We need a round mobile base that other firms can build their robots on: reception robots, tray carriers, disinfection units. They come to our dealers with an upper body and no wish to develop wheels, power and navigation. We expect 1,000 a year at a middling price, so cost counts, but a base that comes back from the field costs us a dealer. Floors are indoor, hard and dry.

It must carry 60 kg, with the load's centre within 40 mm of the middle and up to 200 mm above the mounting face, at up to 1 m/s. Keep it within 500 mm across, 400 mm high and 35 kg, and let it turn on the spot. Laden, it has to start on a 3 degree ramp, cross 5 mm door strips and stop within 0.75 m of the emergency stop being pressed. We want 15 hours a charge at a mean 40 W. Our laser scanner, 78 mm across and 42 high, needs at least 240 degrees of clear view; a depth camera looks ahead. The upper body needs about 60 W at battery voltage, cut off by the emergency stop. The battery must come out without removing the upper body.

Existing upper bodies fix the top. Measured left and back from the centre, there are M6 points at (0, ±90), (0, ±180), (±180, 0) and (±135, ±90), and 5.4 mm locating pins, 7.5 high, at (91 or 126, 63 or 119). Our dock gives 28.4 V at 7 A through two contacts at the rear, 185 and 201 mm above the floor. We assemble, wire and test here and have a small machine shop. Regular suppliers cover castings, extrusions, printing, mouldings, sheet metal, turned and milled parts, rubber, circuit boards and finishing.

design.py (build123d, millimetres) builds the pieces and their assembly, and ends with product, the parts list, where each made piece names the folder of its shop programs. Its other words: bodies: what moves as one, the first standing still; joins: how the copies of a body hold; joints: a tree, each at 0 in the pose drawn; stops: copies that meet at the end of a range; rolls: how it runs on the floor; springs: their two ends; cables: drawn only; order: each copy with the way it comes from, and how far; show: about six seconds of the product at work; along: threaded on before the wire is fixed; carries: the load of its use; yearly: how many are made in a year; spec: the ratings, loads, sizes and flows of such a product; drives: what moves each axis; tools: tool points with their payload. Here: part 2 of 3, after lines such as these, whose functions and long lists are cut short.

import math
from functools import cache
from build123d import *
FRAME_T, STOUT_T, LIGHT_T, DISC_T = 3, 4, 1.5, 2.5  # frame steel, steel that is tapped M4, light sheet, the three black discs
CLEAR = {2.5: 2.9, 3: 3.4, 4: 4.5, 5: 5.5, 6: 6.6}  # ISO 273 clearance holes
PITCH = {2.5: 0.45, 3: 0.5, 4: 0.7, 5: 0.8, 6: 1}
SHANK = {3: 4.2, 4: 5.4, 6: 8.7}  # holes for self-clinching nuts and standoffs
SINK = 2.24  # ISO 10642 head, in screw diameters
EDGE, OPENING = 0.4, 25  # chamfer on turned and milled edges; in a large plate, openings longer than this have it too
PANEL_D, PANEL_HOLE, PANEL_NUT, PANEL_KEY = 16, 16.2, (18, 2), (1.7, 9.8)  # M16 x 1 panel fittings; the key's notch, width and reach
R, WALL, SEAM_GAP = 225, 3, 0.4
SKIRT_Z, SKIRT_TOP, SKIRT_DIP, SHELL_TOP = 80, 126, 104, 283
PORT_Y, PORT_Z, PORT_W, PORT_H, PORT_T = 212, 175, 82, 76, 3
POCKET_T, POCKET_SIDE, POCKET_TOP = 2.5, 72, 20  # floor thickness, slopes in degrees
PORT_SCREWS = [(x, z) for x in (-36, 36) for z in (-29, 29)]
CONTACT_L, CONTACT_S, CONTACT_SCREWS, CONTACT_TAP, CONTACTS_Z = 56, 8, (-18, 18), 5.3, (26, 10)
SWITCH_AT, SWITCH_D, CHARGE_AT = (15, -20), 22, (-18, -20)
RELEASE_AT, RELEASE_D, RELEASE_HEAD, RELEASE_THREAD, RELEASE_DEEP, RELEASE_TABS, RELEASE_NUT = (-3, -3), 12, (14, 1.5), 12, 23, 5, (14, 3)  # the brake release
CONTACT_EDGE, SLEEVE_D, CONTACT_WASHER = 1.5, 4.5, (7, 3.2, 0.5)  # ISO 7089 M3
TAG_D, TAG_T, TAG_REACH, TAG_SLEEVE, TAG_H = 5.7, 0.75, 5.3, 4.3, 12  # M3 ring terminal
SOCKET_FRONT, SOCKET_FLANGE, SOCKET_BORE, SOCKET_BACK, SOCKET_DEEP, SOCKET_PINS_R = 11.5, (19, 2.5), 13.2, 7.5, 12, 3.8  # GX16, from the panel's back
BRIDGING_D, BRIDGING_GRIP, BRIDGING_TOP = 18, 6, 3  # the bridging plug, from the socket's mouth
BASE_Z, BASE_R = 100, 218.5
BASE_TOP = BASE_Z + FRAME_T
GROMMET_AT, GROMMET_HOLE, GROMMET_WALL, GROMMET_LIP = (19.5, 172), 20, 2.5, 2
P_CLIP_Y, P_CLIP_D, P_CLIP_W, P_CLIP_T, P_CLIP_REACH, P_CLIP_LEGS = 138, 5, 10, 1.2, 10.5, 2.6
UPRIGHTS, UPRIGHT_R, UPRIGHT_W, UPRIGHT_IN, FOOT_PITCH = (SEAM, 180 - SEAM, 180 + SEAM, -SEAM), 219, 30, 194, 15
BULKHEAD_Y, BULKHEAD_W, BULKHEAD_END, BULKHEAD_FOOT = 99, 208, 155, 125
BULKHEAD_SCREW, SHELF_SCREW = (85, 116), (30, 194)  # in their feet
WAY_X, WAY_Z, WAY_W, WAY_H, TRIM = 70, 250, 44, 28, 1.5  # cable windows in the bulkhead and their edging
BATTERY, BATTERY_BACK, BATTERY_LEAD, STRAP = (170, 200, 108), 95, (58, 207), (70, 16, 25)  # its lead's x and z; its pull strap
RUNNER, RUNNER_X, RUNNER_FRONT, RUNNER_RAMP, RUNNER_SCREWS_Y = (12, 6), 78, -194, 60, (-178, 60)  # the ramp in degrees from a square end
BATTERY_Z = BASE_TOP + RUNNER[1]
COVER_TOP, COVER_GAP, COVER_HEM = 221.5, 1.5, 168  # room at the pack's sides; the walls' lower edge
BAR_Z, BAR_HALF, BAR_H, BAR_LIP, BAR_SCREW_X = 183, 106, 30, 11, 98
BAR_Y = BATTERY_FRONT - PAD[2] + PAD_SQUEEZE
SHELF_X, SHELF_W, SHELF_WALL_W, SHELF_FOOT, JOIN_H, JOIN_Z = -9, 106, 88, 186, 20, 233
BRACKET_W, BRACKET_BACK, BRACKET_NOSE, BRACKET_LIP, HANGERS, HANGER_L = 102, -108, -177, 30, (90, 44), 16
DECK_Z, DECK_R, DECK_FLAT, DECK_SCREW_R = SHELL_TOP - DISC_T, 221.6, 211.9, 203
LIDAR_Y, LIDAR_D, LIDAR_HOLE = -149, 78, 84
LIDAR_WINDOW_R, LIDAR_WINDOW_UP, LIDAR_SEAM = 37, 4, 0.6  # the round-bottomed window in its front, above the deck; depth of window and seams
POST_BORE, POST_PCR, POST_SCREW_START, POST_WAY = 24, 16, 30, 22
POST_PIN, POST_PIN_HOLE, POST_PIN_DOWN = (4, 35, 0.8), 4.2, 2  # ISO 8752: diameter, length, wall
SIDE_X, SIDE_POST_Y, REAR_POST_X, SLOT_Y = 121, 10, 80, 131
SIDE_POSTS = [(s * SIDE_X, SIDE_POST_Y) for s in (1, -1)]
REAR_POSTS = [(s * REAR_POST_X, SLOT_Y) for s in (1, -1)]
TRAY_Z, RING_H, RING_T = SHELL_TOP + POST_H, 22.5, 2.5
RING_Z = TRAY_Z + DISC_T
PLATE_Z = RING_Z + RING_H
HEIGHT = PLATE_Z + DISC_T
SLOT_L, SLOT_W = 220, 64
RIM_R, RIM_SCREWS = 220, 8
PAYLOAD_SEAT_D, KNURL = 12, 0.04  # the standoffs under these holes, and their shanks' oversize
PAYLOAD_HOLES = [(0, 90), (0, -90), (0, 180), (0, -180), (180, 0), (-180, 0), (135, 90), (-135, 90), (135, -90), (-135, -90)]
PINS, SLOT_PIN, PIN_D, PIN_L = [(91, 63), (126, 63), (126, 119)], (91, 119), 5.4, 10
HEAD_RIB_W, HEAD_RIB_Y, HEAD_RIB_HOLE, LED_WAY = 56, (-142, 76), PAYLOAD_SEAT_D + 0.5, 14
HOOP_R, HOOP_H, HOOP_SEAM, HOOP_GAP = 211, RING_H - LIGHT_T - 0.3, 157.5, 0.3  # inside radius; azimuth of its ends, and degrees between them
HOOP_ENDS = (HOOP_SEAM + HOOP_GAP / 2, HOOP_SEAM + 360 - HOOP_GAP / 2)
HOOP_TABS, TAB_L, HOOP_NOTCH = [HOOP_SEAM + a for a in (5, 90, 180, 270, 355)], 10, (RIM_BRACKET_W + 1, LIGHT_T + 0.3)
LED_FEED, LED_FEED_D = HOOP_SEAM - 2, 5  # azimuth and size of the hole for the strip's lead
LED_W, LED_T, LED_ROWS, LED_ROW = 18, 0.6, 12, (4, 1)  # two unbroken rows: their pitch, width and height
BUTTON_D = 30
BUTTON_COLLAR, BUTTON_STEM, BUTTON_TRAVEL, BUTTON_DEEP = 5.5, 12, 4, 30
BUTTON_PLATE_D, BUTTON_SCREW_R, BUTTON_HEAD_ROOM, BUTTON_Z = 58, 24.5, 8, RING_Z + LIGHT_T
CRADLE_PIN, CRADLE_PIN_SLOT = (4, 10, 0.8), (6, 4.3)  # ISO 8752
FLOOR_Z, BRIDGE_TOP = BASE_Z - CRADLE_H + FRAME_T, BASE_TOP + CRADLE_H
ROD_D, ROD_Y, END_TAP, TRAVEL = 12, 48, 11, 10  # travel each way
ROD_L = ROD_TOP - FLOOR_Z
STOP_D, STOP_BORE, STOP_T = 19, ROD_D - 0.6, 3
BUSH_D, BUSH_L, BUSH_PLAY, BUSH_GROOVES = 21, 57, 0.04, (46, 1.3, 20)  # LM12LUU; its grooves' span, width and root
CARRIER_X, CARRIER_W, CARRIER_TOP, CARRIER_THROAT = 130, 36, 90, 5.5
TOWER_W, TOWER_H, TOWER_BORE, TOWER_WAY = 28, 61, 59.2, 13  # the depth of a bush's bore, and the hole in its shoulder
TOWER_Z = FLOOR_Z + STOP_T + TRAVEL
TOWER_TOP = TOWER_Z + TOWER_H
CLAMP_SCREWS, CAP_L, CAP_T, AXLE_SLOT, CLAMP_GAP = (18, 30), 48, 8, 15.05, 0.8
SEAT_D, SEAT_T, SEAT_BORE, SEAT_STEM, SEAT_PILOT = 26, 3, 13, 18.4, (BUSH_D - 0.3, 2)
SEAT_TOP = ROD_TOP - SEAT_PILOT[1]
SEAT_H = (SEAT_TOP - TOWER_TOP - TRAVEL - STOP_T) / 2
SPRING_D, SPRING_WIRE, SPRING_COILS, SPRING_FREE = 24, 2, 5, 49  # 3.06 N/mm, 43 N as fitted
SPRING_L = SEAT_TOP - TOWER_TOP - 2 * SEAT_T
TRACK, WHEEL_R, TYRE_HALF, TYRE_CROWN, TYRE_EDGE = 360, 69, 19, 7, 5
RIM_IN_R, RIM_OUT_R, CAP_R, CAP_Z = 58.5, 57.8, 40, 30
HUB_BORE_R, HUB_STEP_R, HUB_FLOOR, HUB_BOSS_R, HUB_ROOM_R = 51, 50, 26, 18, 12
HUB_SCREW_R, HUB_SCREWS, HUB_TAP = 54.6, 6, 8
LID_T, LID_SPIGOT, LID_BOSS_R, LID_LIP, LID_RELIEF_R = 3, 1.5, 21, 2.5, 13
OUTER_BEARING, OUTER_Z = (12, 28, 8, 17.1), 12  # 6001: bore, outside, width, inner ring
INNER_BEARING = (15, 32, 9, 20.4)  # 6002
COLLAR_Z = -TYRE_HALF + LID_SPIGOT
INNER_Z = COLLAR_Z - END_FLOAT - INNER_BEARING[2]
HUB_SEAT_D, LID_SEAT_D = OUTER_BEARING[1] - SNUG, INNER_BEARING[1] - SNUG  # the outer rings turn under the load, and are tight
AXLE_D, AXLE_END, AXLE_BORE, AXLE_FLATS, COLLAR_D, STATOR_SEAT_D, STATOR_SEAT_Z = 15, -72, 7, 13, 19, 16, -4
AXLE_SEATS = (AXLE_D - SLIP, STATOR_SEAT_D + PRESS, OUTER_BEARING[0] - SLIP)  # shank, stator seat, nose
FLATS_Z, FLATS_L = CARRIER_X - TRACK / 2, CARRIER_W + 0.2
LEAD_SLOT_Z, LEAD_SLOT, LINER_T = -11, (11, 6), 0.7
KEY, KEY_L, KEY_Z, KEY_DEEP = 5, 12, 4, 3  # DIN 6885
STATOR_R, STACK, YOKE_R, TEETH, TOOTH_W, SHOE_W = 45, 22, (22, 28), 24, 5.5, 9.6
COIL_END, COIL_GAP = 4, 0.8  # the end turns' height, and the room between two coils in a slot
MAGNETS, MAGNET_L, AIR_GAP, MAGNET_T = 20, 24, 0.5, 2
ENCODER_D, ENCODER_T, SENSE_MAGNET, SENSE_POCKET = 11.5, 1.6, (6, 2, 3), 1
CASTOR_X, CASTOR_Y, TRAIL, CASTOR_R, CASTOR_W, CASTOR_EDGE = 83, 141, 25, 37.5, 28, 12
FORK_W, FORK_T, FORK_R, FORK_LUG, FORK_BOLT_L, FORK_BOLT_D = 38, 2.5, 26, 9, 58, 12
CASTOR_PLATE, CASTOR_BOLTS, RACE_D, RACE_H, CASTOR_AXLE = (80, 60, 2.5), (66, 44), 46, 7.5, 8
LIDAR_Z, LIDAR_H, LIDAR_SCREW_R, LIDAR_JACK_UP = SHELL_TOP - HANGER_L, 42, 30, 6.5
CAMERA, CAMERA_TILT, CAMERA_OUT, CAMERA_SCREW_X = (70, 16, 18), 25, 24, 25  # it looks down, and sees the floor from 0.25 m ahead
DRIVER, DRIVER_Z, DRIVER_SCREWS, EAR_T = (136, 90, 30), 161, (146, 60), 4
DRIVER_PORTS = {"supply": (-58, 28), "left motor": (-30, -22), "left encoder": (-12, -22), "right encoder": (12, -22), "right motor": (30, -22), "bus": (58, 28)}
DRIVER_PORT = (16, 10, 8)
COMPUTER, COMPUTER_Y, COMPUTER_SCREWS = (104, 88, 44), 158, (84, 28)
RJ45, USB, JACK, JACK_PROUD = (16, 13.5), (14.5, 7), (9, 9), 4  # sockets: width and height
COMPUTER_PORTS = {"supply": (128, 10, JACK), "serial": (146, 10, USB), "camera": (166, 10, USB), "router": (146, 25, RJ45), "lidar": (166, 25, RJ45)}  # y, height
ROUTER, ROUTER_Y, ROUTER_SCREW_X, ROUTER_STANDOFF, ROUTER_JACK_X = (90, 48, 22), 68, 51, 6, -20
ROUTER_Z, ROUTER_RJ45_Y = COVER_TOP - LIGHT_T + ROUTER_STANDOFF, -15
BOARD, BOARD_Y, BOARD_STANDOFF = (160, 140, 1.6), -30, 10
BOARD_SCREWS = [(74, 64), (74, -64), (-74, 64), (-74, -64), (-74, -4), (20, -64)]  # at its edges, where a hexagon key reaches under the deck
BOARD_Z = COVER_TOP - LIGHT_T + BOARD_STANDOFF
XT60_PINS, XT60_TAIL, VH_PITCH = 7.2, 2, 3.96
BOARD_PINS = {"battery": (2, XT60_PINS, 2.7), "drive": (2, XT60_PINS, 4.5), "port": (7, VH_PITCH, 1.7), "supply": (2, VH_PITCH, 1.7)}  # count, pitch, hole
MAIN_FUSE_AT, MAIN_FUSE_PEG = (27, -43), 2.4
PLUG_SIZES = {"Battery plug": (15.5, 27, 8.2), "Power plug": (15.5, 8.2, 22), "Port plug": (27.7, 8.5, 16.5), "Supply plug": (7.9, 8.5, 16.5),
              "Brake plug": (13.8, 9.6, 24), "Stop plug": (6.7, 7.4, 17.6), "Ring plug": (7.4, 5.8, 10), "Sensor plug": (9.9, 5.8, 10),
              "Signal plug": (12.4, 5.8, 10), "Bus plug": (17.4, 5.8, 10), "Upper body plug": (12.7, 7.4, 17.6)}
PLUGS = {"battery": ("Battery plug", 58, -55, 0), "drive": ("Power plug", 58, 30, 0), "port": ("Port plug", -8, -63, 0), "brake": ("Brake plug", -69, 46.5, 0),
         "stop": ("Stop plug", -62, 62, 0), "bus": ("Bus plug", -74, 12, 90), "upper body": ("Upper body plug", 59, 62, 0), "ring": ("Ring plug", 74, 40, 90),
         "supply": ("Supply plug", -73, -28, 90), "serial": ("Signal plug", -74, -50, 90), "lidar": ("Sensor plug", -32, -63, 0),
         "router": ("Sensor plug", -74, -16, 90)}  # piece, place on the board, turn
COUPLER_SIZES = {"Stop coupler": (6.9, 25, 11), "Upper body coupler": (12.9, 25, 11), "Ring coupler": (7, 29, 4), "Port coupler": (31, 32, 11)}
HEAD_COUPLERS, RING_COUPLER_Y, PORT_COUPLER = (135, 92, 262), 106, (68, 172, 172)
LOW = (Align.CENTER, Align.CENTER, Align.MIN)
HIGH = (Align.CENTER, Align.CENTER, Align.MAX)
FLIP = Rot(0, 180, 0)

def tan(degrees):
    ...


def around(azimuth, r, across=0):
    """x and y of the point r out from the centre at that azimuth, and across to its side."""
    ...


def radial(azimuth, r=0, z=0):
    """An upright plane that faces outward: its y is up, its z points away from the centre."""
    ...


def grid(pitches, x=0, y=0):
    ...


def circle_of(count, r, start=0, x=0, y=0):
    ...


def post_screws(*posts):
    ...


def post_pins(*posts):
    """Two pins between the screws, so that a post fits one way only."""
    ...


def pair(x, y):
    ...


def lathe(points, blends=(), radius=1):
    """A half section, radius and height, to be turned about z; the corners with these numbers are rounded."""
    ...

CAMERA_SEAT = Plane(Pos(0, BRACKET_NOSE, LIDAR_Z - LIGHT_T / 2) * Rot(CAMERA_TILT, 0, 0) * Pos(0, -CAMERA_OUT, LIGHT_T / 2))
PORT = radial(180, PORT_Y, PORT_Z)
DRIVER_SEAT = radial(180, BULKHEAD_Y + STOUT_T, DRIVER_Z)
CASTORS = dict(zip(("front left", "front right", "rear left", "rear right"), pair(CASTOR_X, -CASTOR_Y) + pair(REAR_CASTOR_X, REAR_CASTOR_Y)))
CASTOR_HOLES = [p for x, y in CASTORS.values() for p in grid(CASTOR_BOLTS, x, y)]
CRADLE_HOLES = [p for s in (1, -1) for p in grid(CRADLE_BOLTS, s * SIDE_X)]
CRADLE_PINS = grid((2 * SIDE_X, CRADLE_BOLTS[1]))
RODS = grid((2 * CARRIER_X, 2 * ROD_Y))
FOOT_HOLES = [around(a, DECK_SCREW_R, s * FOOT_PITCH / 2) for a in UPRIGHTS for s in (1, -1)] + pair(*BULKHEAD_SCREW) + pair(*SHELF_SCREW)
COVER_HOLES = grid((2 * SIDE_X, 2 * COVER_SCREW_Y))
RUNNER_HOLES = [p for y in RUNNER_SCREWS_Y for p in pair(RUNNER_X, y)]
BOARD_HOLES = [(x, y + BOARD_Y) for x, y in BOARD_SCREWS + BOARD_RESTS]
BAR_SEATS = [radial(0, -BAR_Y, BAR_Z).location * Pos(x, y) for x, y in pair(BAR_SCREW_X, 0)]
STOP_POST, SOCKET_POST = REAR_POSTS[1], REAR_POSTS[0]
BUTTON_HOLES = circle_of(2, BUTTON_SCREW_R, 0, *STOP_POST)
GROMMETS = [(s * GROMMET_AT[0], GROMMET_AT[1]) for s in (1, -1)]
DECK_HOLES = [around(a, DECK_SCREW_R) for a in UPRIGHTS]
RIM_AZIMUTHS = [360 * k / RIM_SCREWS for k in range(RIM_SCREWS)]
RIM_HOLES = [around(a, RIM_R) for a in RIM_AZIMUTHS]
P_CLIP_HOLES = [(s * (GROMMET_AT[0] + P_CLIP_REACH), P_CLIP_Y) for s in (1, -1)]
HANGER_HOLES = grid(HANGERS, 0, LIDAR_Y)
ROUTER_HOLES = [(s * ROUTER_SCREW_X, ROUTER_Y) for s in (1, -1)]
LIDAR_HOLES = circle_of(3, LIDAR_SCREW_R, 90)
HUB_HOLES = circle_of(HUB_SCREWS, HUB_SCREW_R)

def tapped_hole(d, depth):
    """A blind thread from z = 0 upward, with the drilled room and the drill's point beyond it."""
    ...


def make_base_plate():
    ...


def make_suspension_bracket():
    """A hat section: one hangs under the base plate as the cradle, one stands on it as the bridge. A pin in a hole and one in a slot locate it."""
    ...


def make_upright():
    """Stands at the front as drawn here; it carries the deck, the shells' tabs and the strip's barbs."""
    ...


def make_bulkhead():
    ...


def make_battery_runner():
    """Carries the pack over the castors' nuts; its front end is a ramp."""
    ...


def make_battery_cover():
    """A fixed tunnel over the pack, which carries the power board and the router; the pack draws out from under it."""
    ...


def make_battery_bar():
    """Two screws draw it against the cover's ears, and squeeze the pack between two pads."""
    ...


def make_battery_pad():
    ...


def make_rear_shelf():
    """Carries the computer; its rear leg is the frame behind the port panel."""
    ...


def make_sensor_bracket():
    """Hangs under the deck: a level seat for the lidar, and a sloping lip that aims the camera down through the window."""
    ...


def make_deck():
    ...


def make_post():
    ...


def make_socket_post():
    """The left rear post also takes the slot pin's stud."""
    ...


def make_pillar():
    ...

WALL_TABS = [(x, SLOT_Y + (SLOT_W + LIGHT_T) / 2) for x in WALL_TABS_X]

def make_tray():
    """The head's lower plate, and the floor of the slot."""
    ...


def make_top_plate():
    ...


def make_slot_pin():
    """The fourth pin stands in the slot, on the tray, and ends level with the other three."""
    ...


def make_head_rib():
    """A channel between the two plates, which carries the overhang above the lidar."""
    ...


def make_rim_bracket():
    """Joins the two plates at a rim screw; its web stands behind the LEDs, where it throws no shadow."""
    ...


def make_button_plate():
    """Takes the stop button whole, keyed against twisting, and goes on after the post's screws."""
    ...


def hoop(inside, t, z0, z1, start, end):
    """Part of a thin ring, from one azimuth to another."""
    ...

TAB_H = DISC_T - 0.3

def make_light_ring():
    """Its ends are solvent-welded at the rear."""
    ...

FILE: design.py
def make_led_hoop():
    tab, notch = (math.degrees(width / 2 / (HOOP_R + LIGHT_T / 2)) for width in (TAB_L, HOOP_NOTCH[0]))
    with BuildPart() as carrier:
        add(hoop(HOOP_R, LIGHT_T, 0, HOOP_H, *HOOP_ENDS))
        add([hoop(HOOP_R, LIGHT_T, -TAB_H, 0, a - tab, a + tab) for a in HOOP_TABS])
        add([hoop(HOOP_R - 1, LIGHT_T + 2, 0, HOOP_NOTCH[1], a - notch, a + notch) for a in RIM_AZIMUTHS], mode=Mode.SUBTRACT)
        with Locations(radial(LED_FEED, HOOP_R, RING_H / 2)):
            Hole(LED_FEED_D / 2, 2 * LIGHT_T)
    return carrier.part


def make_slot_wall():
    with BuildPart() as wall:
        with BuildSketch():
            SlotOverall(SLOT_L + 2 * LIGHT_T, SLOT_W + 2 * LIGHT_T)
            SlotOverall(SLOT_L, SLOT_W, mode=Mode.SUBTRACT)
            with Locations((0, -SLOT_W / 2)):
                Rectangle(SEAM_GAP, 4 * LIGHT_T, mode=Mode.SUBTRACT)
        extrude(amount=RING_H)
        with Locations([(x, y - SLOT_Y) for x, y in WALL_TABS]):
            Box(TAB_L, LIGHT_T, TAB_H, align=HIGH)
    return wall.part


# ================================================================ suspension
def make_guide_rod():
    r = ROD_D / 2
    with BuildPart() as rod:
        revolve(lathe([(0, 0), (r - EDGE, 0), (r, EDGE), (r, ROD_L - EDGE), (r - EDGE, ROD_L), (0, ROD_L)]))
        with Locations(Pos(), Pos(0, 0, ROD_L) * FLIP):
            add(tapped_hole(5, END_TAP), mode=Mode.SUBTRACT)
    return rod.part


CAP_TOP = WHEEL_R - AXLE_FLATS / 2
CARRIER_UNDER = CAP_TOP + CLAMP_GAP  # the slot is shallower than the axle, so that the cap grips


def carrier_outline():
    """From the side, in y and z: a beam over the axle, between two towers."""
    with BuildSketch() as side:
        with Locations((0, CARRIER_UNDER)):
            Rectangle(2 * ROD_Y, CARRIER_TOP - CARRIER_UNDER, align=(Align.CENTER, Align.MIN))
        with Locations(pair(ROD_Y, TOWER_Z)):
            Rectangle(TOWER_W, TOWER_H, align=(Align.CENTER, Align.MIN))
        fillet(side.vertices().filter_by_position(Axis.Y, TOWER_Z + 1, TOWER_TOP - 1), CARRIER_THROAT)
    return side.sketch.face()


def make_carrier():
    with BuildPart() as carrier:
        extrude(Plane.YZ * carrier_outline(), amount=CARRIER_W / 2, both=True)
        with Locations((0, 0, CAP_TOP)):
            Box(2 * CARRIER_W, AXLE_SLOT, AXLE_FLATS, align=LOW, mode=Mode.SUBTRACT)
        with Locations((0, ROD_Y, TOWER_TOP), (0, -ROD_Y, TOWER_TOP)):
            CounterSinkHole(BUSH_D / 2, BUSH_D / 2 + EDGE, TOWER_BORE, 90)  # H7 for the bushes
            Hole(TOWER_WAY / 2)
        with Locations([(x, y, CARRIER_TOP) for x, y in grid(CLAMP_SCREWS)]):
            Hole(CLEAR[6] / 2)
    return carrier.part


def make_clamp_cap():
    with BuildPart() as cap:
        with BuildSketch():
            RectangleRounded(CARRIER_W, CAP_L, 3)
            with GridLocations(*CLAMP_SCREWS, 2, 2):
                Circle(6 / 2, mode=Mode.SUBTRACT)
        extrude(amount=CAP_T)
    return cap.part


def seat_section():
    bore, stem, pilot, deep, lean = SEAT_BORE / 2, SEAT_STEM / 2, SEAT_PILOT[0] / 2, SEAT_PILOT[1], SEAT_H * tan(0.7)
    return [(bore, -deep), (pilot - lean, -deep), (pilot, 0), (SEAT_D / 2, 0), (SEAT_D / 2, SEAT_T), (stem, SEAT_T), (stem - lean, SEAT_H), (bore - lean, SEAT_H)]


def make_spring_seat():
    """Its stem guides the spring and meets the rubber stop; on the carrier, its pilot shuts the bush in."""
    with BuildPart() as seat:
        revolve(lathe(seat_section(), (5,), 0.8))
    return seat.part


def tube(outside, inside, height):
    with BuildPart() as ring:
        Cylinder(outside / 2, height, align=LOW)
        Hole(inside / 2)
    return ring.part


def make_spring():
    """The room that the coil takes as fitted."""
    return tube(SPRING_D, SPRING_D - 2 * SPRING_WIRE, SPRING_L)


def make_travel_stop():
    return tube(STOP_D, STOP_BORE, STOP_T)


# ================================================================ hub wheel
HUB_BLENDS, LID_BLENDS = (8, 9, 10, 16), (2,)  # the cast inside corners


def hub_section():
    seat_r, seat_end, pocket = HUB_SEAT_D / 2, OUTER_Z + OUTER_BEARING[2], SENSE_MAGNET[0] / 2 + 0.1
    return [(0, CAP_Z), (CAP_R, CAP_Z), (RIM_OUT_R, TYRE_HALF), (RIM_IN_R, -TYRE_HALF), (HUB_BORE_R + EDGE, -TYRE_HALF), (HUB_BORE_R, EDGE - TYRE_HALF),
            (HUB_BORE_R, MAGNET_L / 2), (HUB_STEP_R, MAGNET_L / 2), (HUB_STEP_R - 0.4, seat_end - 0.5), (CAP_R - 1.5, HUB_FLOOR), (HUB_BOSS_R + 0.8, HUB_FLOOR),
            (HUB_BOSS_R, OUTER_Z), (seat_r + EDGE, OUTER_Z), (seat_r, OUTER_Z + EDGE), (seat_r, seat_end), (HUB_ROOM_R, seat_end), (HUB_ROOM_R - 0.4, HUB_FLOOR),
            (pocket, HUB_FLOOR), (pocket, HUB_FLOOR + SENSE_POCKET), (0, HUB_FLOOR + SENSE_POCKET)]


def make_hub():
    with BuildPart() as hub:
        revolve(lathe(hub_section(), HUB_BLENDS))
        with Locations([(x, y, -TYRE_HALF) for x, y in HUB_HOLES]):
            add(tapped_hole(3, HUB_TAP), mode=Mode.SUBTRACT)
    return hub.part


LID_BACK, LID_END = -TYRE_HALF - LID_T, INNER_Z - LID_LIP


def hub_cover_section():
    seat_r, spigot, lip = LID_SEAT_D / 2, HUB_BORE_R - 0.02, AXLE_D / 2 + 0.25
    return [(lip, LID_END), (LID_BOSS_R - 0.25, LID_END), (LID_BOSS_R, LID_BACK), (RIM_IN_R, LID_BACK), (RIM_IN_R, -TYRE_HALF), (spigot, -TYRE_HALF),
            (spigot, COLLAR_Z - EDGE), (spigot - EDGE, COLLAR_Z), (seat_r + EDGE, COLLAR_Z), (seat_r, COLLAR_Z - EDGE), (seat_r, INNER_Z),
            (LID_RELIEF_R, INNER_Z), (LID_RELIEF_R, INNER_Z - 0.5), (lip, INNER_Z - 0.5)]


def make_hub_cover():
    with BuildPart() as cover:
        revolve(lathe(hub_cover_section(), LID_BLENDS))
        with Locations(HUB_HOLES):
            Hole(CLEAR[3] / 2)
    return cover.part


def make_tyre():
    shoulder = WHEEL_R - TYRE_CROWN
    with BuildPart() as tyre:
        with BuildSketch(Plane.XZ) as section:
            with BuildLine():
                tread = ThreePointArc((shoulder, -TYRE_HALF), (WHEEL_R, 0), (shoulder, TYRE_HALF))
                Polyline(tread @ 1, (RIM_OUT_R, TYRE_HALF), (RIM_IN_R, -TYRE_HALF), tread @ 0)
            make_face()
            fillet(section.vertices().group_by(Axis.X)[-1], TYRE_EDGE)
        revolve()
    return tyre.part


AXLE_NOSE = OUTER_Z + OUTER_BEARING[2]


def axle_section():
    shank, seat, nose, collar, bore = (d / 2 for d in (*AXLE_SEATS, COLLAR_D, AXLE_BORE))
    return [(bore, AXLE_END), (shank - EDGE, AXLE_END), (shank, AXLE_END + EDGE), (shank, COLLAR_Z), (collar, COLLAR_Z), (collar, STATOR_SEAT_Z), (seat, STATOR_SEAT_Z),
            (seat, OUTER_Z - EDGE), (seat - EDGE, OUTER_Z), (nose, OUTER_Z), (nose, AXLE_NOSE - EDGE), (nose - EDGE, AXLE_NOSE), (bore, AXLE_NOSE)]


def make_axle():
    """Fixed and hollow: the flats sit in the carrier, the motor's leads enter by the slot in the collar."""
    with BuildPart() as axle:
        revolve(lathe(axle_section()))
        with Locations([(s * (AXLE_FLATS + AXLE_D) / 2, 0, FLATS_Z) for s in (1, -1)]):
            Box(AXLE_D, AXLE_D, FLATS_L, mode=Mode.SUBTRACT)
        for floor, z, size in ((0, LEAD_SLOT_Z, LEAD_SLOT), (STATOR_SEAT_D / 2 - KEY_DEEP, KEY_Z, (KEY_L, KEY))):
            with BuildSketch(Plane.YZ.offset(floor)):
                with Locations((0, z)):
                    SlotOverall(*size, rotation=90)
            extrude(amount=COLLAR_D, mode=Mode.SUBTRACT)
    return axle.part


def make_power_board():
    with BuildPart() as board:
        with BuildSketch():
            Rectangle(*BOARD[:2])
            with Locations(BOARD_SCREWS):
                Circle(3.2 / 2, mode=Mode.SUBTRACT)
            with Locations(MAIN_FUSE_AT):
                Circle(MAIN_FUSE_PEG / 2, mode=Mode.SUBTRACT)
            for name, (count, pitch, d) in BOARD_PINS.items():
                _, x, y, turn = PLUGS[name]
                with Locations(Pos(x, y) * Rot(0, 0, turn)), GridLocations(pitch, 0, count, 1):
                    Circle(d / 2, mode=Mode.SUBTRACT)
        extrude(amount=BOARD[2])
    return board.part


# ================================================================ bought units
def make_stator_core():
    (yoke_in, yoke_out), seat_end = YOKE_R, OUTER_Z - 2
    with BuildPart() as core:
        with BuildSketch():
            Circle(yoke_out)
            with PolarLocations((yoke_out + STATOR_R) / 2, TEETH):
                Rectangle(STATOR_R - yoke_out + 1, TOOTH_W)
            with PolarLocations(STATOR_R - 1, TEETH):
                Rectangle(2.5, SHOE_W)
            Circle(STATOR_R, mode=Mode.INTERSECT)
            Circle(yoke_in, mode=Mode.SUBTRACT)
        extrude(amount=STACK / 2, both=True)
        bore = STATOR_SEAT_D / 2
        revolve(lathe([(bore, STATOR_SEAT_Z), (yoke_in, STATOR_SEAT_Z), (yoke_in, 0), (bore + 5, 2), (bore + 5, seat_end), (bore, seat_end)]))
        with Locations((bore, 0, 0)):
            Box(2 * (KEY - KEY_DEEP + 0.3), KEY, STACK, mode=Mode.SUBTRACT)
    return core.part


def make_stator_windings():
    """One coil on each tooth; it thickens outward, as the slot widens."""
    inner, outer = YOKE_R[1] + 0.5, STATOR_R - 2.5
    with BuildPart() as coil:
        for r in (inner, outer):
            with BuildSketch(Plane.YZ.offset(r)):
                RectangleRounded(2 * r * math.tan(math.pi / TEETH) - COIL_GAP, STACK + 2 * COIL_END, 3)
        loft(ruled=True)
        Box(2 * STATOR_R, TOOTH_W, STACK, mode=Mode.SUBTRACT)
    with BuildPart() as windings:
        with PolarLocations(0, TEETH):
            add(coil.part)
        with Locations((0, 0, -STACK / 2 - COIL_END - 0.5)):  # the ring that joins the phases
            add(tube(2 * inner + 4, 2 * inner - 4, 3))
    return windings.part


def make_magnet_ring():
    back = STATOR_R + AIR_GAP + MAGNET_T
    with BuildPart() as ring:
        with BuildSketch():
            Circle(HUB_BORE_R - 0.03)
            Circle(STATOR_R + AIR_GAP, mode=Mode.SUBTRACT)
            with PolarLocations(back - MAGNET_T, MAGNETS):
                Rectangle(2 * MAGNET_T, 1.5, mode=Mode.SUBTRACT)
        extrude(amount=MAGNET_L / 2, both=True)
    return ring.part


def make_encoder():
    """A round sensor board on a hollow spigot, which sits in the axle's nose."""
    with BuildPart() as encoder:
        Cylinder(ENCODER_D / 2, ENCODER_T, align=LOW)
        Box(5, 5, ENCODER_T + 1, align=LOW)
        with Locations(FLIP):
            add(tube(AXLE_BORE - 0.05, AXLE_BORE - 2, 5))
    return encoder.part


def make_encoder_magnet():
    return tube(*SENSE_MAGNET)


def make_slot_grommet():
    with BuildPart() as grommet:
        with BuildSketch(Plane.YZ.offset(AXLE_BORE / 2)):
            SlotOverall(*(size - 0.05 for size in LEAD_SLOT), rotation=90)
            SlotOverall(*(size - 2 * LINER_T for size in LEAD_SLOT), rotation=90, mode=Mode.SUBTRACT)
        extrude(amount=(COLLAR_D - AXLE_BORE) / 2 + 1)
    return grommet.part


def make_axle_grommet():
    stem, bore = (AXLE_BORE - 0.05) / 2, AXLE_BORE / 2 - LINER_T
    with BuildPart() as grommet:
        revolve(lathe([(bore, 6), (stem, 6), (stem, 0), (stem + 2, 0), (stem + 2, -2), (bore + 1, -2), (bore, -1)]))
    return grommet.part


def make_key():
    with BuildPart() as key:
        with BuildSketch():
            SlotOverall(KEY_L, KEY)
        extrude(amount=KEY)
        chamfer(key.edges().group_by(Axis.Z)[0] + key.edges().group_by(Axis.Z)[-1], 0.3)
    return key.part


def make_bearing_ring(size, outer):
    """Sealed bearings, without their balls."""
    bore, outside, width, split_d = size
    return tube(outside, split_d + 0.2, width) if outer else tube(split_d, bore, width)


def make_linear_bush():
    """Without its balls and seals."""
    span, width, root = BUSH_GROOVES
    with BuildPart() as bush:
        Cylinder(BUSH_D / 2, BUSH_L, align=LOW)
        chamfer(bush.edges().filter_by(GeomType.CIRCLE), EDGE)
        Hole((ROD_D + BUSH_PLAY) / 2)
        with Locations((0, 0, (BUSH_L - span) / 2), (0, 0, (BUSH_L + span) / 2 - width)):
            add(tube(BUSH_D, root, width), mode=Mode.SUBTRACT)
    return bush.part


FORK_TOP = BASE_Z - CASTOR_PLATE[2] - RACE_H


def make_castor_plate():
    length, width, t = CASTOR_PLATE
    with BuildPart() as plate:
        with BuildSketch(Plane.XY.offset(BASE_Z)):
            RectangleRounded(length, width, 6)
            with GridLocations(*CASTOR_BOLTS, 2, 2):
                Circle(CLEAR[6] / 2, mode=Mode.SUBTRACT)
        extrude(amount=-t)
        with Locations((0, 0, FORK_TOP)):
            Cylinder(RACE_D / 2, RACE_H, align=LOW)
        with Locations((0, 0, FORK_TOP - FORK_T - 0.1)):  # the king pin, headed under the fork
            Cylinder(FORK_BOLT_D / 2, 2 * FORK_T, align=LOW)
            Cylinder(FORK_BOLT_D, 2, align=HIGH)
    return plate.part


def fork_plan(inset):
    """The fork from above: round behind the swivel, two parallel cheeks at the wheel."""
    side, nose = FORK_W / 2 - inset, -TRAIL - FORK_LUG - inset
    with BuildSketch() as plan:
        Circle(FORK_R - inset)
        with Locations((0, nose / 2)):
            Rectangle(2 * side, -nose)
        fillet([v for v in plan.vertices() if nose + 1 < v.Y < -1], 8 + inset)
    return plan.sketch.face()


def make_castor_fork():
    with BuildPart() as fork:
        extrude(fork_plan(0), amount=FORK_TOP, dir=(0, 0, 1))
        extrude(fork_plan(FORK_T), amount=FORK_TOP - FORK_T, dir=(0, 0, 1), mode=Mode.SUBTRACT)
        with BuildSketch(Plane.YZ):
            with BuildLine():
                front = -TRAIL - FORK_LUG + 1
                lug = JernArc((front, CASTOR_R), (0, -1), FORK_LUG - 1, 125)
                rake = TangentArc(lug @ 1, (FORK_R + 1, FORK_TOP - 12), tangent=lug % 1)
                Polyline(rake @ 1, (FORK_R + 1, FORK_TOP), (front, FORK_TOP), lug @ 0)
            make_face()
        extrude(amount=FORK_W, both=True, mode=Mode.INTERSECT)
        with Locations((0, 0, FORK_TOP)):
            Hole(FORK_BOLT_D / 2 + 0.05, 2 * FORK_T)
        with Locations(Pos(0, -TRAIL, CASTOR_R) * Rot(0, 90, 0)):  # the axle bolt, its head and its nut
            Cylinder(CASTOR_AXLE / 2, FORK_W)
            with Locations(Pos(0, 0, FORK_W / 2 - 1), FLIP * Pos(0, 0, FORK_W / 2 - 1)):
                Cylinder(FORK_BOLT_D / 2, (FORK_BOLT_L - FORK_W) / 2 + 1, align=LOW)
    return fork.part


def make_castor_wheel():
    with BuildPart() as wheel:
        Cylinder(CASTOR_R, CASTOR_W)
        fillet(wheel.edges().filter_by(GeomType.CIRCLE), CASTOR_EDGE)
        Cylinder(FORK_LUG, FORK_W - 2 * FORK_T - 0.4)
        Hole(CASTOR_AXLE / 2 + 0.03)
    return wheel.part


def blind_holes(places, d=3, depth=6):
    """The tapped holes in a bought unit's back, as the product lists them."""
    return [{"male": False, "d": d, "pitch": PITCH[d], "from": [x, y, 0], "to": [x, y, depth]} for x, y in places]


CAMERA_HOLES = [(s * CAMERA_SCREW_X, 0) for s in (1, -1)]


def make_lidar():
    deck = SHELL_TOP - LIDAR_Z
    with BuildPart(mode=Mode.PRIVATE) as marks:
        with BuildSketch(Plane.XZ):
            with Locations((0, deck + LIDAR_WINDOW_UP + LIDAR_WINDOW_R)):
                Circle(LIDAR_WINDOW_R)
        extrude(amount=LIDAR_D)
        Box(2 * LIDAR_D, 2 * LIDAR_SEAM, LIDAR_H, align=LOW)  # the seam down each side
        Cylinder(LIDAR_D / 2 - LIDAR_SEAM, 2 * LIDAR_D, align=LOW, mode=Mode.SUBTRACT)
    with BuildPart() as lidar:
        Cylinder(LIDAR_D / 2, LIDAR_H, align=LOW)
        fillet(lidar.edges().sort_by(Axis.Z)[-1], 2)
        add(marks.part, mode=Mode.SUBTRACT)
        with Locations((0, LIDAR_D / 2, LIDAR_JACK_UP)):
            Box(22, 2 * JACK_PROUD, JACK[1])
        with Locations(LIDAR_HOLES):
            Hole(3 / 2, 6)
    return lidar.part


def make_camera():
    """Stands on z = 0 and looks toward -y."""
    width, depth, height = CAMERA
    with BuildPart() as camera:
        Box(*CAMERA, align=LOW)
        fillet(camera.edges().filter_by(Axis.Y), 5)
        with Locations([radial(0, depth / 2, height / 2).location * Pos(x, 0) for x in (-20, -6, 20)]):  # the projector and two infrared lenses
            Hole(4, 1)
        with Locations(CAMERA_HOLES):
            Hole(3 / 2, 6)
    return camera.part


def make_battery():
    """Its lead and its pull strap are at the front."""
    width, reach, high = STRAP
    with BuildPart() as battery:
        Box(*BATTERY, align=LOW)
        fillet(battery.edges().filter_by(Axis.Z), 5)
        with Locations((BATTERY_LEAD[0], -BATTERY[1] / 2, BATTERY_LEAD[1] - BATTERY_Z)):
            Box(18, 2 * JACK_PROUD, 10)
        with BuildSketch(Plane.XY.offset(high)):
            with Locations((0, -BATTERY[1] / 2)):
                SlotOverall(width, 2 * reach)
                SlotOverall(width - 2 * LIGHT_T, 2 * (reach - LIGHT_T), mode=Mode.SUBTRACT)
        extrude(amount=high)
    return battery.part

def make_motor_driver():
    with BuildPart() as driver:
        Box(DRIVER_SCREWS[0] + 10, DRIVER[1], EAR_T, align=LOW)
        Box(*DRIVER, align=LOW)
        with Locations([(x, y, DRIVER[2]) for x, y in DRIVER_PORTS.values()]):
            Box(*DRIVER_PORT, align=LOW)
        with Locations((0, 12, DRIVER[2])), GridLocations(8, 0, 9, 1):  # vents
            Box(3, 36, 3, mode=Mode.SUBTRACT)
        with GridLocations(*DRIVER_SCREWS, 2, 2):
            Hole(CLEAR[4] / 2)
    return driver.part


def make_computer():
    width, depth, height = COMPUTER
    with BuildPart() as computer:
        Box(width, depth, height, align=LOW)
        with Locations((0, 8, height)), GridLocations(6, 0, 16, 1):  # cooling fins
            Box(3.5, depth, 20, mode=Mode.SUBTRACT)
        for y, z, size in COMPUTER_PORTS.values():  # on its right side, where the plugs have room
            with Locations((-width / 2, y - COMPUTER_Y, z)):
                Box(2 * JACK_PROUD, *size)
        with Locations(grid(COMPUTER_SCREWS)):
            Hole(3 / 2, 6)
    return computer.part


ROUTER_EAR = 2


def make_router():
    with BuildPart() as router:
        Box(*ROUTER, align=LOW)
        fillet(router.edges().filter_by(Axis.Z), 4)
        Box(2 * ROUTER_SCREW_X + 10, 14, ROUTER_EAR, align=LOW)
        with Locations((ROUTER_JACK_X, 0, ROUTER[2])):
            Box(*JACK, 2 * JACK_PROUD)
        with Locations((-ROUTER[0] / 2, ROUTER_RJ45_Y, ROUTER[2] / 2)):
            Box(2 * JACK_PROUD, *RJ45)
        with GridLocations(2 * ROUTER_SCREW_X, 0, 2, 1):
            Hole(CLEAR[3] / 2)
    return router.part


LED_R = HOOP_R + LIGHT_T


def make_led_strip():
    """Chip-on-board: each row glows as one line."""
    width, high = LED_ROW
    with BuildPart() as strip:
        add(hoop(LED_R, LED_T, -LED_W / 2, LED_W / 2, *HOOP_ENDS))
        add([hoop(LED_R + LED_T, high, (s * LED_ROWS - width) / 2, (s * LED_ROWS + width) / 2, *HOOP_ENDS) for s in (1, -1)])
    return strip.part


def make_stop_body():
    with BuildPart() as body:
        Cylinder(PANEL_D / 2 + 2, BUTTON_COLLAR, align=LOW)
        Cylinder(PANEL_D / 2, BUTTON_DEEP, align=HIGH)
        Box(PANEL_KEY[0] - 0.2, PANEL_KEY[1] - 0.3, LIGHT_T - 0.3, align=(Align.CENTER, Align.MIN, Align.MAX))  # its key
        with Locations((0, 0, BUTTON_COLLAR)):
            Hole(BUTTON_STEM / 2 + 0.05, BUTTON_COLLAR + BUTTON_TRAVEL)
        with Locations((0, 0, -BUTTON_DEEP)), GridLocations(5, 7, 2, 2):
            Box(2.8, 0.5, 5, align=HIGH)
    return body.part


def make_stop_head():
    under, top = BUTTON_COLLAR + BUTTON_TRAVEL, HEIGHT - BUTTON_Z
    with BuildPart() as head:
        revolve(lathe([(0, 0), (BUTTON_STEM / 2, 0), (BUTTON_STEM / 2, under), (BUTTON_D / 2 - 2.5, under), (BUTTON_D / 2 + 0.5, top), (0, top)]))
        fillet(head.edges().filter_by(GeomType.CIRCLE).sort_by(Axis.Z)[-1], 3)
    return head.part


def make_panel_nut(d, flats, t):
    with BuildPart() as nut:
        with BuildSketch():
            RegularPolygon(flats / 2, 12 if d == SWITCH_D else 6, major_radius=False)
            Circle(d / 2, mode=Mode.SUBTRACT)
        extrude(amount=t)
    return nut.part


SWITCH_DEEP, SWITCH_TABS, SWITCH_NUT = 20, 8, (25, 3)
CHARGE_PINS, UPPER_PINS = (circle_of(2, SOCKET_PINS_R), 2), (circle_of(7, SOCKET_PINS_R) + [(0, 0)], 1)  # places and diameter


def make_aviation_socket(places, d, female=False):
    """It goes in from behind: z = 0 is the panel's back. A socket that feeds power has its contacts sunk in the insert."""
    with BuildPart() as socket:
        Cylinder(SOCKET_FLANGE[0] / 2, SOCKET_FLANGE[1], align=HIGH)
        Cylinder(PANEL_D / 2, SOCKET_BACK, align=HIGH)
        Cylinder(PANEL_D / 2, SOCKET_FRONT, align=LOW)
        with Locations((0, 0, SOCKET_FRONT)):
            Hole(SOCKET_BORE / 2, 2 if female else SOCKET_FRONT - 1)
        with Locations((0, 0, -SOCKET_DEEP)), Locations(places):
            Cylinder(d / 2, SOCKET_DEEP + SOCKET_FRONT - 2, align=LOW)
        if female:
            with Locations((0, 0, SOCKET_FRONT)), Locations(places):
                Hole(d / 2 + 0.05, SOCKET_FRONT - 1)
    return socket.part


def make_bridging_plug():
    """Closes both stop loops at the upper body's socket while no upper body is fitted."""
    places, d = UPPER_PINS
    with BuildPart() as plug:
        revolve(lathe([(0, 0), (PANEL_D / 2, 0), (PANEL_D / 2, -BRIDGING_GRIP), (BRIDGING_D / 2, -BRIDGING_GRIP), (BRIDGING_D / 2, BRIDGING_TOP), (0, BRIDGING_TOP)], (4,)))
        with Locations(places):
            Cylinder(d / 2, BRIDGING_GRIP, align=HIGH)
    return plug.part


def make_release_switch():
    """Its button lies flush, so that nothing presses it by chance."""
    (head, high), tab = RELEASE_HEAD, 5
    with BuildPart() as switch:
        Cylinder(head / 2, high, align=LOW)
        Cylinder(RELEASE_D / 2, RELEASE_THREAD, align=HIGH)
        Cylinder(RELEASE_D / 2 - 1, RELEASE_DEEP - tab, align=HIGH)
        with Locations((0, 0, -RELEASE_DEEP)), GridLocations(RELEASE_TABS, 0, 2, 1):
            Box(0.5, 2, tab, align=LOW)
    return switch.part


def make_main_switch():
    with BuildPart() as switch:
        Cylinder(SWITCH_D / 2 + 1.5, 2, align=LOW)
        Cylinder(SWITCH_D / 2, SWITCH_DEEP - 6, align=HIGH)
        with Locations(Rot(10, 0, 0)):
            Cylinder(SWITCH_D / 2 - 2.5, 4, align=LOW)
        with Locations((0, 0, -SWITCH_DEEP)), GridLocations(SWITCH_TABS, 0, 2, 1):
            Box(0.8, 6.3, 6, align=LOW)
    return switch.part


def make_ring_terminal():
    """Its barrel stands square off the panel."""
    with BuildPart() as tag:
        with BuildSketch():
            Circle(TAG_D / 2)
            with Locations((TAG_REACH / 2, 0)):
                Rectangle(TAG_REACH, 2.8)
            Circle(3.2 / 2, mode=Mode.SUBTRACT)
        extrude(amount=TAG_T)
        with Locations((TAG_REACH, 0)):
            Box(TAG_T, 2.8, TAG_H, align=LOW)
        with Locations((TAG_REACH, 0, TAG_H)):
            Cylinder(TAG_SLEEVE / 2, TAG_H - 2, align=HIGH)
    return tag.part


def make_contact_sleeve():
    """The screw clamps terminal, sleeve and bar, so that no plastic lies in the current's joint."""
    return tube(SLEEVE_D, 3.2, PORT_T)


def make_plug(name):
    """Plug and socket as one block about the socket's pins, keyed by its chamfered end."""
    size = PLUG_SIZES[name]
    with BuildPart() as plug:
        with Locations((0, XT60_TAIL - size[1] / 2 if name == "Battery plug" else 0)):  # this one lies flat, its mouth at the board's front edge
            Box(*size, align=LOW)
        chamfer(plug.edges().filter_by(Axis.Z).group_by(Axis.X)[0], min(size) / 4)
    return plug.part


def make_coupler(name):
    """Both halves of an in-line plug as one block, keyed by its chamfered side; the lead runs along y."""
    size = COUPLER_SIZES[name]
    with BuildPart() as coupler:
        Box(*size)
        chamfer(coupler.edges().filter_by(Axis.Y).group_by(Axis.X)[0], min(size) / 4)
    return coupler.part


def make_grommet(d, panel):
    """A push-in grommet: its narrow, tapered lip goes through the panel, which stands on z = 0."""
    hole, bore, flange, top = d / 2, d / 2 - GROMMET_WALL, d / 2 + GROMMET_WALL, panel + GROMMET_LIP
    with BuildPart() as grommet:
        revolve(lathe([(bore, -GROMMET_LIP), (hole, -GROMMET_LIP), (hole + 0.9, 0), (hole, 0), (hole, panel), (flange, panel), (flange, top), (bore, top)]))
    return grommet.part


def make_p_clip():
    """The cable runs along y; the lower leg lies on z = 0."""
    r, bend, low, high = (P_CLIP_D + P_CLIP_T) / 2, 1 + P_CLIP_T / 2, P_CLIP_T / 2, P_CLIP_LEGS - P_CLIP_T / 2
    fall, end = math.asin((low + r - high - bend) / (r + bend)), P_CLIP_REACH + P_CLIP_W / 2
    with BuildPart() as clip:
        with BuildLine(Plane.XZ) as band:
            Line((end, low), (0, low))
            CenterArc((0, low + r), r, -90, -270 - math.degrees(fall))
            knee = CenterArc(((r + bend) * math.cos(fall), high + bend), bend, 180 - math.degrees(fall), 90 + math.degrees(fall))
            Line(knee @ 1, (end, high))
        with BuildSketch(Plane((end, 0, low), (0, 1, 0), (-1, 0, 0))):
            Rectangle(P_CLIP_W, P_CLIP_T)
        sweep(path=band.line)
        with Locations((P_CLIP_REACH, 0)):
            Hole(4.4 / 2)
    return clip.part


def make_edge_trim():
    with BuildPart() as trim:
        for z0, z1, grow in ((-TRIM, 0, 2), (0, STOUT_T, 0), (STOUT_T, STOUT_T + TRIM, 2)):
            with BuildSketch(Plane.XY.offset(z0)):
                RectangleRounded(WAY_W + 2 * grow, WAY_H + 2 * grow, 6 + grow)
                RectangleRounded(WAY_W - 2 * TRIM, WAY_H - 2 * TRIM, 6 - TRIM, mode=Mode.SUBTRACT)
            extrude(amount=z1 - z0)
    return trim.part


# ================================================================ standard fasteners
def screw_body(d, length, head, key, key_top):
    """A plain shank under a turned head, with a hexagon socket."""
    with BuildPart() as screw:
        revolve(lathe([(0, -length), (0.38 * d, -length), (d / 2, 0.12 * d - length), *head, (0, head[-1][1])]))
        with BuildSketch(Plane.XY.offset(key_top)):
            RegularPolygon(key / 2, 6, major_radius=False)
        extrude(amount=-0.38 * d, mode=Mode.SUBTRACT)
    return screw.part


@cache
def make_button_screw(d, length):  # ISO 7380
    across, high, key = {3: (5.7, 1.65, 2), 4: (7.6, 2.2, 2.5), 5: (9.5, 2.75, 3), 6: (10.5, 3.3, 4)}[d]
    return screw_body(d, length, [(d / 2, 0), (across / 2, 0), (across / 2, 0.15 * high), (0.45 * across, 0.4 * high), (0.62 * key, high)], key, high)


@cache
def make_cap_screw(d, length):  # ISO 4762
    across, key = {4: (7, 3), 6: (10, 5)}[d]
    return screw_body(d, length, [(d / 2, 0), (across / 2, 0), (across / 2, 0.9 * d), (0.45 * across, d)], key, d)


@cache
def make_countersunk_screw(d, length):  # ISO 10642
    return screw_body(d, length, [(d / 2, (1 - SINK) * d / 2), (SINK * d / 2, 0)], d - 1, 0)


def make_lock_nut():  # ISO 7040 M6
    with BuildPart() as nut:
        with BuildSketch():
            RegularPolygon(10 / 2, 6, major_radius=False)
        extrude(amount=5.2)
        Cylinder(9.4 / 2, 7, align=LOW)
        Hole(6 / 2)
    return nut.part


@cache
def make_clinch_nut(d):
    across, high = {3: (6.3, 1.5), 4: (7.9, 2), 6: (11, 4)}[d]
    with BuildPart() as nut:
        Cylinder(across / 2, high, align=LOW)
        Cylinder(SHANK[d] / 2, 0.9, align=HIGH)
        Hole(d / 2)
    return nut.part


def make_standoff(d, length):
    return tube(SHANK[d], d, length)


def make_payload_standoff():
    """Its broad end backs the top plate under a payload screw; its knurled shank is pressed into the tray."""
    shank, seat = (SHANK[6] + KNURL) / 2, PAYLOAD_SEAT_D / 2
    with BuildPart() as standoff:
        revolve(lathe([(6 / 2, -DISC_T), (shank, -DISC_T), (shank, 0), (seat, 0), (seat, RING_H), (6 / 2, RING_H)]))
    return standoff.part


def make_spring_pin(d, length, wall):
    with BuildPart() as pin:
        add(tube(d, d - 2 * wall, length))
        chamfer(pin.edges().filter_by(GeomType.CIRCLE).group_by(SortBy.RADIUS)[-1], wall / 2)
        Box(wall / 2, d, length, align=(Align.CENTER, Align.MIN, Align.MIN), mode=Mode.SUBTRACT)
    return pin.part


def make_plate_pin():  # self-clinching M3 standoff with the heavy barrel
    return tube(PIN_D, 3, PIN_L)


# ================================================================ assembly
SIDES = {"left": 1, "right": -1}
WHEELS = [Plane(origin=(s * TRACK / 2, 0, WHEEL_R), x_dir=(0, 0, 1), z_dir=(s, 0, 0)).location for s in SIDES.values()]
FORKS = [Pos(x, y) for x, y in CASTORS.values()]
CLAMP_HOLES = [p for s in SIDES.values() for p in grid(CLAMP_SCREWS, s * CARRIER_X)]
BOARD_TOP = BOARD_Z + BOARD[2]
SHELF_JOINS = [radial(0, -BULKHEAD_Y).location * Pos(x, z) for x, z in pair(SHELF_SCREW[0], JOIN_Z)]
NUT_SEATS = [seat * Pos(0, 0, -t) * FLIP for seats, t in ((SHELF_JOINS, STOUT_T + FRAME_T), (BAR_SEATS, LIGHT_T)) for seat in seats]
CONTACT_SEATS = [PORT.location * Pos(x, z) * FLIP * Rot(0, 0, 0 if x > 0 else 180) for z in CONTACTS_Z for x in CONTACT_SCREWS]
COUPLERS = {"Stop coupler": Pos(-HEAD_COUPLERS[0], *HEAD_COUPLERS[1:]), "Upper body coupler": Pos(HEAD_COUPLERS),
            "Ring coupler": Pos(SIDE_X, RING_COUPLER_Y, RING_Z + COUPLER_SIZES["Ring coupler"][2] / 2), "Port coupler": Pos(PORT_COUPLER) * Rot(0, 0, 90)}


def at(places, z, turn=Pos()):
    return [Pos(x, y, z) * turn for x, y in places]


if __name__ == "__main__":
    button, cap, sunk, clinch = make_button_screw, make_cap_screw, make_countersunk_screw, make_clinch_nut

    def copies(piece, places):
        return [place * piece for place in places]

    def on_wheels(piece, *places):
        return [wheel * place * piece for wheel in WHEELS for place in places or [Pos()]]

    def plugs(name):
        return copies(make_plug(name), [Pos(x, y + BOARD_Y, BOARD_TOP) * Rot(0, 0, turn) for piece, x, y, turn in PLUGS.values() if piece == name])

    assembly = Compound(children=[
        Pos(0, 0, BASE_Z) * make_base_plate(),  # Base plate-1
        *copies(make_upright(), [Rot(0, 0, a) for a in UPRIGHTS]),  # Upright
        Pos() * make_bulkhead(),  # Bulkhead-1
        *copies(button(4, 8), at(FOOT_HOLES, BASE_Z, FLIP)),  # Foot screw
        *copies(make_grommet(GROMMET_HOLE, FRAME_T), at(GROMMETS, BASE_Z)),  # Grommet
        *copies(make_p_clip(), [Pos(s * GROMMET_AT[0], P_CLIP_Y, BASE_Z) * FLIP * Rot(0, 0, 90 + 90 * s) for s in SIDES.values()]),  # Cable clip
        *copies(button(4, 8), at(P_CLIP_HOLES, BASE_Z - P_CLIP_LEGS, FLIP)),  # Clip screw
        *copies(make_edge_trim(), [radial(180, BULKHEAD_Y, WAY_Z).location * Pos(s * WAY_X, 0) for s in SIDES.values()]),  # Edge trim

        *copies(make_castor_plate(), FORKS),  # Castor plate
        *copies(make_castor_fork(), FORKS),  # Castor fork
        *copies(make_castor_wheel(), [fork * Pos(0, -TRAIL, CASTOR_R) * Rot(0, 90, 0) for fork in FORKS]),  # Castor wheel
        *copies(button(6, 10), at(CASTOR_HOLES, BASE_Z - CASTOR_PLATE[2], FLIP)),  # Castor screw
        *copies(clinch(6), at(CASTOR_HOLES, BASE_TOP)),  # Clinch nut M6

        *copies(make_suspension_bracket(), [Pos(s * SIDE_X, 0, z) * turn for s in SIDES.values() for z, turn in ((BASE_Z, FLIP), (BASE_TOP, Pos()))]),  # Suspension bracket
        *copies(make_spring_pin(*CRADLE_PIN), at(CRADLE_PINS, BASE_Z + (FRAME_T - CRADLE_PIN[1]) / 2)),  # Cradle pin
        *copies(button(6, 30), at(CRADLE_HOLES, BASE_Z - FRAME_T, FLIP)),  # Cradle bolt
        *copies(make_lock_nut(), at(CRADLE_HOLES, BASE_TOP + FRAME_T)),  # Cradle nut
        *copies(make_guide_rod(), at(RODS, FLOOR_Z)),  # Guide rod
        *copies(button(5, 12), at(RODS, FLOOR_Z - FRAME_T, FLIP) + at(RODS, BRIDGE_TOP)),  # Rod screw
        *copies(make_carrier(), at(pair(CARRIER_X, 0), 0)),  # Carrier
        *copies(make_linear_bush(), at(RODS, TOWER_TOP - TOWER_BORE)),  # Linear bush
        *copies(make_clamp_cap(), at(pair(CARRIER_X, 0), CAP_TOP - CAP_T)),  # Clamp cap
        *copies(cap(6, 35), at(CLAMP_HOLES, CARRIER_TOP)),  # Clamp screw
        *copies(make_spring_seat(), at(RODS, TOWER_TOP) + at(RODS, SEAT_TOP, FLIP)),  # Spring seat
        *copies(make_travel_stop(), at(RODS, FLOOR_Z) + at(RODS, SEAT_TOP - SEAT_H, FLIP)),  # Travel stop
        *copies(make_spring(), at(RODS, TOWER_TOP + SEAT_T)),  # Spring

        *on_wheels(make_axle()),  # Axle
        *on_wheels(make_slot_grommet(), Pos(0, 0, LEAD_SLOT_Z)),  # Slot grommet
        *on_wheels(make_axle_grommet(), Pos(0, 0, AXLE_END)),  # Axle grommet
        *on_wheels(make_key(), Pos(STATOR_SEAT_D / 2 - KEY_DEEP, 0, KEY_Z) * Rot(0, 90, 0)),  # Stator key
        *on_wheels(make_stator_core()),  # Stator core
        *on_wheels(make_stator_windings()),  # Stator windings
        *on_wheels(make_encoder(), Pos(0, 0, AXLE_NOSE)),  # Wheel encoder
        *on_wheels(make_bearing_ring(OUTER_BEARING, False), Pos(0, 0, OUTER_Z)),  # Hub bearing inner ring
        *on_wheels(make_bearing_ring(OUTER_BEARING, True), Pos(0, 0, OUTER_Z)),  # Hub bearing outer ring
        *on_wheels(make_bearing_ring(INNER_BEARING, False), Pos(0, 0, INNER_Z)),  # Cover bearing inner ring
        *on_wheels(make_bearing_ring(INNER_BEARING, True), Pos(0, 0, INNER_Z)),  # Cover bearing outer ring
        *on_wheels(make_hub()),  # Hub
        *on_wheels(make_tyre()),  # Tyre
        *on_wheels(make_magnet_ring()),  # Magnet ring
        *on_wheels(make_encoder_magnet(), Pos(0, 0, HUB_FLOOR + SENSE_POCKET - SENSE_MAGNET[2])),  # Encoder magnet
        *on_wheels(make_hub_cover()),  # Hub cover
        *on_wheels(button(3, 10), *at(HUB_HOLES, LID_BACK, FLIP)),  # Hub screw

        *copies(make_battery_runner(), at(pair(RUNNER_X, 0), BASE_TOP)),  # Battery runner
        *copies(button(3, 8), at(RUNNER_HOLES, BASE_Z, FLIP)),  # Runner screw
        Pos(0, BATTERY_BACK - BATTERY[1] / 2, BATTERY_Z) * make_battery(),  # Battery-1
        *copies(make_battery_pad(), [radial(0, -BULKHEAD_Y, BAR_Z).location, radial(180, BAR_Y, BAR_Z).location]),  # Battery pad
        Pos() * make_battery_cover(),  # Battery cover-1
        Pos() * make_battery_bar(),  # Battery bar-1
        Pos() * make_rear_shelf(),  # Rear shelf-1
        Pos() * make_sensor_bracket(),  # Sensor bracket-1
        *copies(make_standoff(3, HANGER_L), at(HANGER_HOLES, SHELL_TOP, FLIP)),  # Sensor hanger
        *copies(button(3, 6), at(HANGER_HOLES, LIDAR_Z - LIGHT_T, FLIP)),  # Hanger screw
        *copies(button(3, 5), at(COVER_HOLES, BRIDGE_TOP + LIGHT_T)),  # Cover foot screw
        *copies(button(4, 12), [seat * Pos(0, 0, LIGHT_T) for seat in BAR_SEATS]),  # Bar screw
        *copies(button(4, 10), SHELF_JOINS),  # Bulkhead screw
        *copies(clinch(4), at(P_CLIP_HOLES, BASE_TOP) + at(pair(*SHELF_SCREW), BASE_TOP + FRAME_T) + NUT_SEATS),  # Clinch nut M4
        *copies(clinch(3), at(BUTTON_HOLES, TRAY_Z, FLIP) + [PORT.location * p for p in at(PORT_SCREWS, -POCKET_T - FRAME_T, FLIP)]),  # Clinch nut M3
        DRIVER_SEAT.location * make_motor_driver(),  # Motor driver-1
        *copies(button(4, 8), [DRIVER_SEAT.location * p for p in at(grid(DRIVER_SCREWS), EAR_T)]),  # Driver screw
        Pos(SHELF_X, COMPUTER_Y, COVER_TOP) * make_computer(),  # Computer-1
        *copies(button(3, 8), at(grid(COMPUTER_SCREWS, SHELF_X, COMPUTER_Y), COVER_TOP - FRAME_T, FLIP)),  # Computer screw
        *copies(make_standoff(3, ROUTER_STANDOFF), at(ROUTER_HOLES, COVER_TOP - LIGHT_T)),  # Router standoff
        Pos(0, ROUTER_Y, ROUTER_Z) * make_router(),  # Router-1
        *copies(button(3, 6), at(ROUTER_HOLES, ROUTER_Z + ROUTER_EAR)),  # Router screw
        Pos(0, LIDAR_Y, LIDAR_Z) * make_lidar(),  # Lidar-1
        *copies(button(3, 6), [Pos(0, LIDAR_Y) * p for p in at(LIDAR_HOLES, LIDAR_Z - LIGHT_T, FLIP)]),  # Lidar screw
        CAMERA_SEAT.location * make_camera(),  # Depth camera-1
        *copies(button(3, 6), [CAMERA_SEAT.location * p for p in at(CAMERA_HOLES, -LIGHT_T, FLIP)]),  # Camera screw
        *copies(make_standoff(3, BOARD_STANDOFF), at(BOARD_HOLES, COVER_TOP - LIGHT_T)),  # Board standoff
        Pos(0, BOARD_Y, BOARD_Z) * make_power_board(),  # Power board-1
        *copies(button(3, 6), at(BOARD_HOLES[:len(BOARD_SCREWS)], BOARD_TOP)),  # Board screw
        *plugs("Battery plug"),  # Battery plug
        *plugs("Power plug"),  # Power plug
        *plugs("Port plug"),  # Port plug
        *plugs("Supply plug"),  # Supply plug
        *plugs("Brake plug"),  # Brake plug
        *plugs("Stop plug"),  # Stop plug
        *plugs("Ring plug"),  # Ring plug
        *plugs("Sensor plug"),  # Sensor plug
        *plugs("Signal plug"),  # Signal plug
        *plugs("Bus plug"),  # Bus plug
        *plugs("Upper body plug"),  # Upper body plug
        COUPLERS["Stop coupler"] * make_coupler("Stop coupler"),  # Stop coupler-1
        COUPLERS["Upper body coupler"] * make_coupler("Upper body coupler"),  # Upper body coupler-1
        COUPLERS["Ring coupler"] * make_coupler("Ring coupler"),  # Ring coupler-1
        COUPLERS["Port coupler"] * make_coupler("Port coupler"),  # Port coupler-1

        *copies(make_pillar(), at(SIDE_POSTS, BRIDGE_TOP)),  # Pillar
        *copies(button(4, 12), at(post_screws(*SIDE_POSTS), BRIDGE_TOP - FRAME_T, FLIP)),  # Pillar screw
        Pos(0, 0, DECK_Z) * make_deck(),  # Deck-1
        *copies(sunk(3, 8), at(DECK_HOLES, SHELL_TOP)),  # Deck screw
        *copies(make_grommet(POST_WAY, STOUT_T + DISC_T), at(REAR_POSTS, SHELL_TOP, FLIP)),  # Deck grommet
        *copies(make_post(), at(SIDE_POSTS + [STOP_POST], SHELL_TOP)),  # Post
        Pos(*SOCKET_POST, SHELL_TOP) * make_socket_post(),  # Socket post-1
        *copies(make_spring_pin(*POST_PIN), at(post_pins(*SIDE_POSTS, STOP_POST, SOCKET_POST), SHELL_TOP - POST_PIN_DOWN)),  # Post pin
        Pos(0, 0, TRAY_Z) * make_tray(),  # Tray-1
        *copies(make_head_rib(), [Pos(x, 0, RING_Z) for x, y in SIDE_POSTS]),  # Head rib
        Pos(*SIDE_POSTS[0], TRAY_Z) * make_grommet(LED_WAY, FRAME_T + DISC_T),  # Tray grommet-1
        *copies(cap(4, 45), at(post_screws(*SIDE_POSTS), RING_Z + FRAME_T)),  # Side post screw
        *copies(cap(4, 40), at(post_screws(*REAR_POSTS), RING_Z)),  # Rear post screw
        *copies(make_payload_standoff(), at(PAYLOAD_HOLES, RING_Z)),  # Payload standoff
        *copies(make_rim_bracket(), [Pos(*around(a, RIM_R), RING_Z) * Rot(0, 0, a) for a in RIM_AZIMUTHS]),  # Rim bracket
        Pos(*SLOT_PIN, RING_Z) * make_slot_pin(),  # Slot pin-1
        Pos(0, SLOT_Y, RING_Z) * make_slot_wall(),  # Slot wall-1
        Pos(0, 0, RING_Z) * make_led_hoop(),  # LED hoop-1
        Pos(0, 0, RING_Z + RING_H / 2) * make_led_strip(),  # LED strip-1
        Pos(0, 0, RING_Z) * make_light_ring(),  # Light ring-1
        Pos(0, 0, PLATE_Z) * make_top_plate(),  # Top plate-1
        *copies(make_plate_pin(), at(PINS, PLATE_Z)),  # Plate pin
        *copies(sunk(2.5, 5), at(RIM_HOLES, HEIGHT) + at(RIM_HOLES, TRAY_Z, FLIP)),  # Rim screw
        Pos(*STOP_POST, RING_Z) * make_button_plate(),  # Button plate-1
        *copies(button(3, 6), at(BUTTON_HOLES, BUTTON_Z)),  # Button screw
        Pos(*STOP_POST, BUTTON_Z) * make_stop_body(),  # Stop button body-1
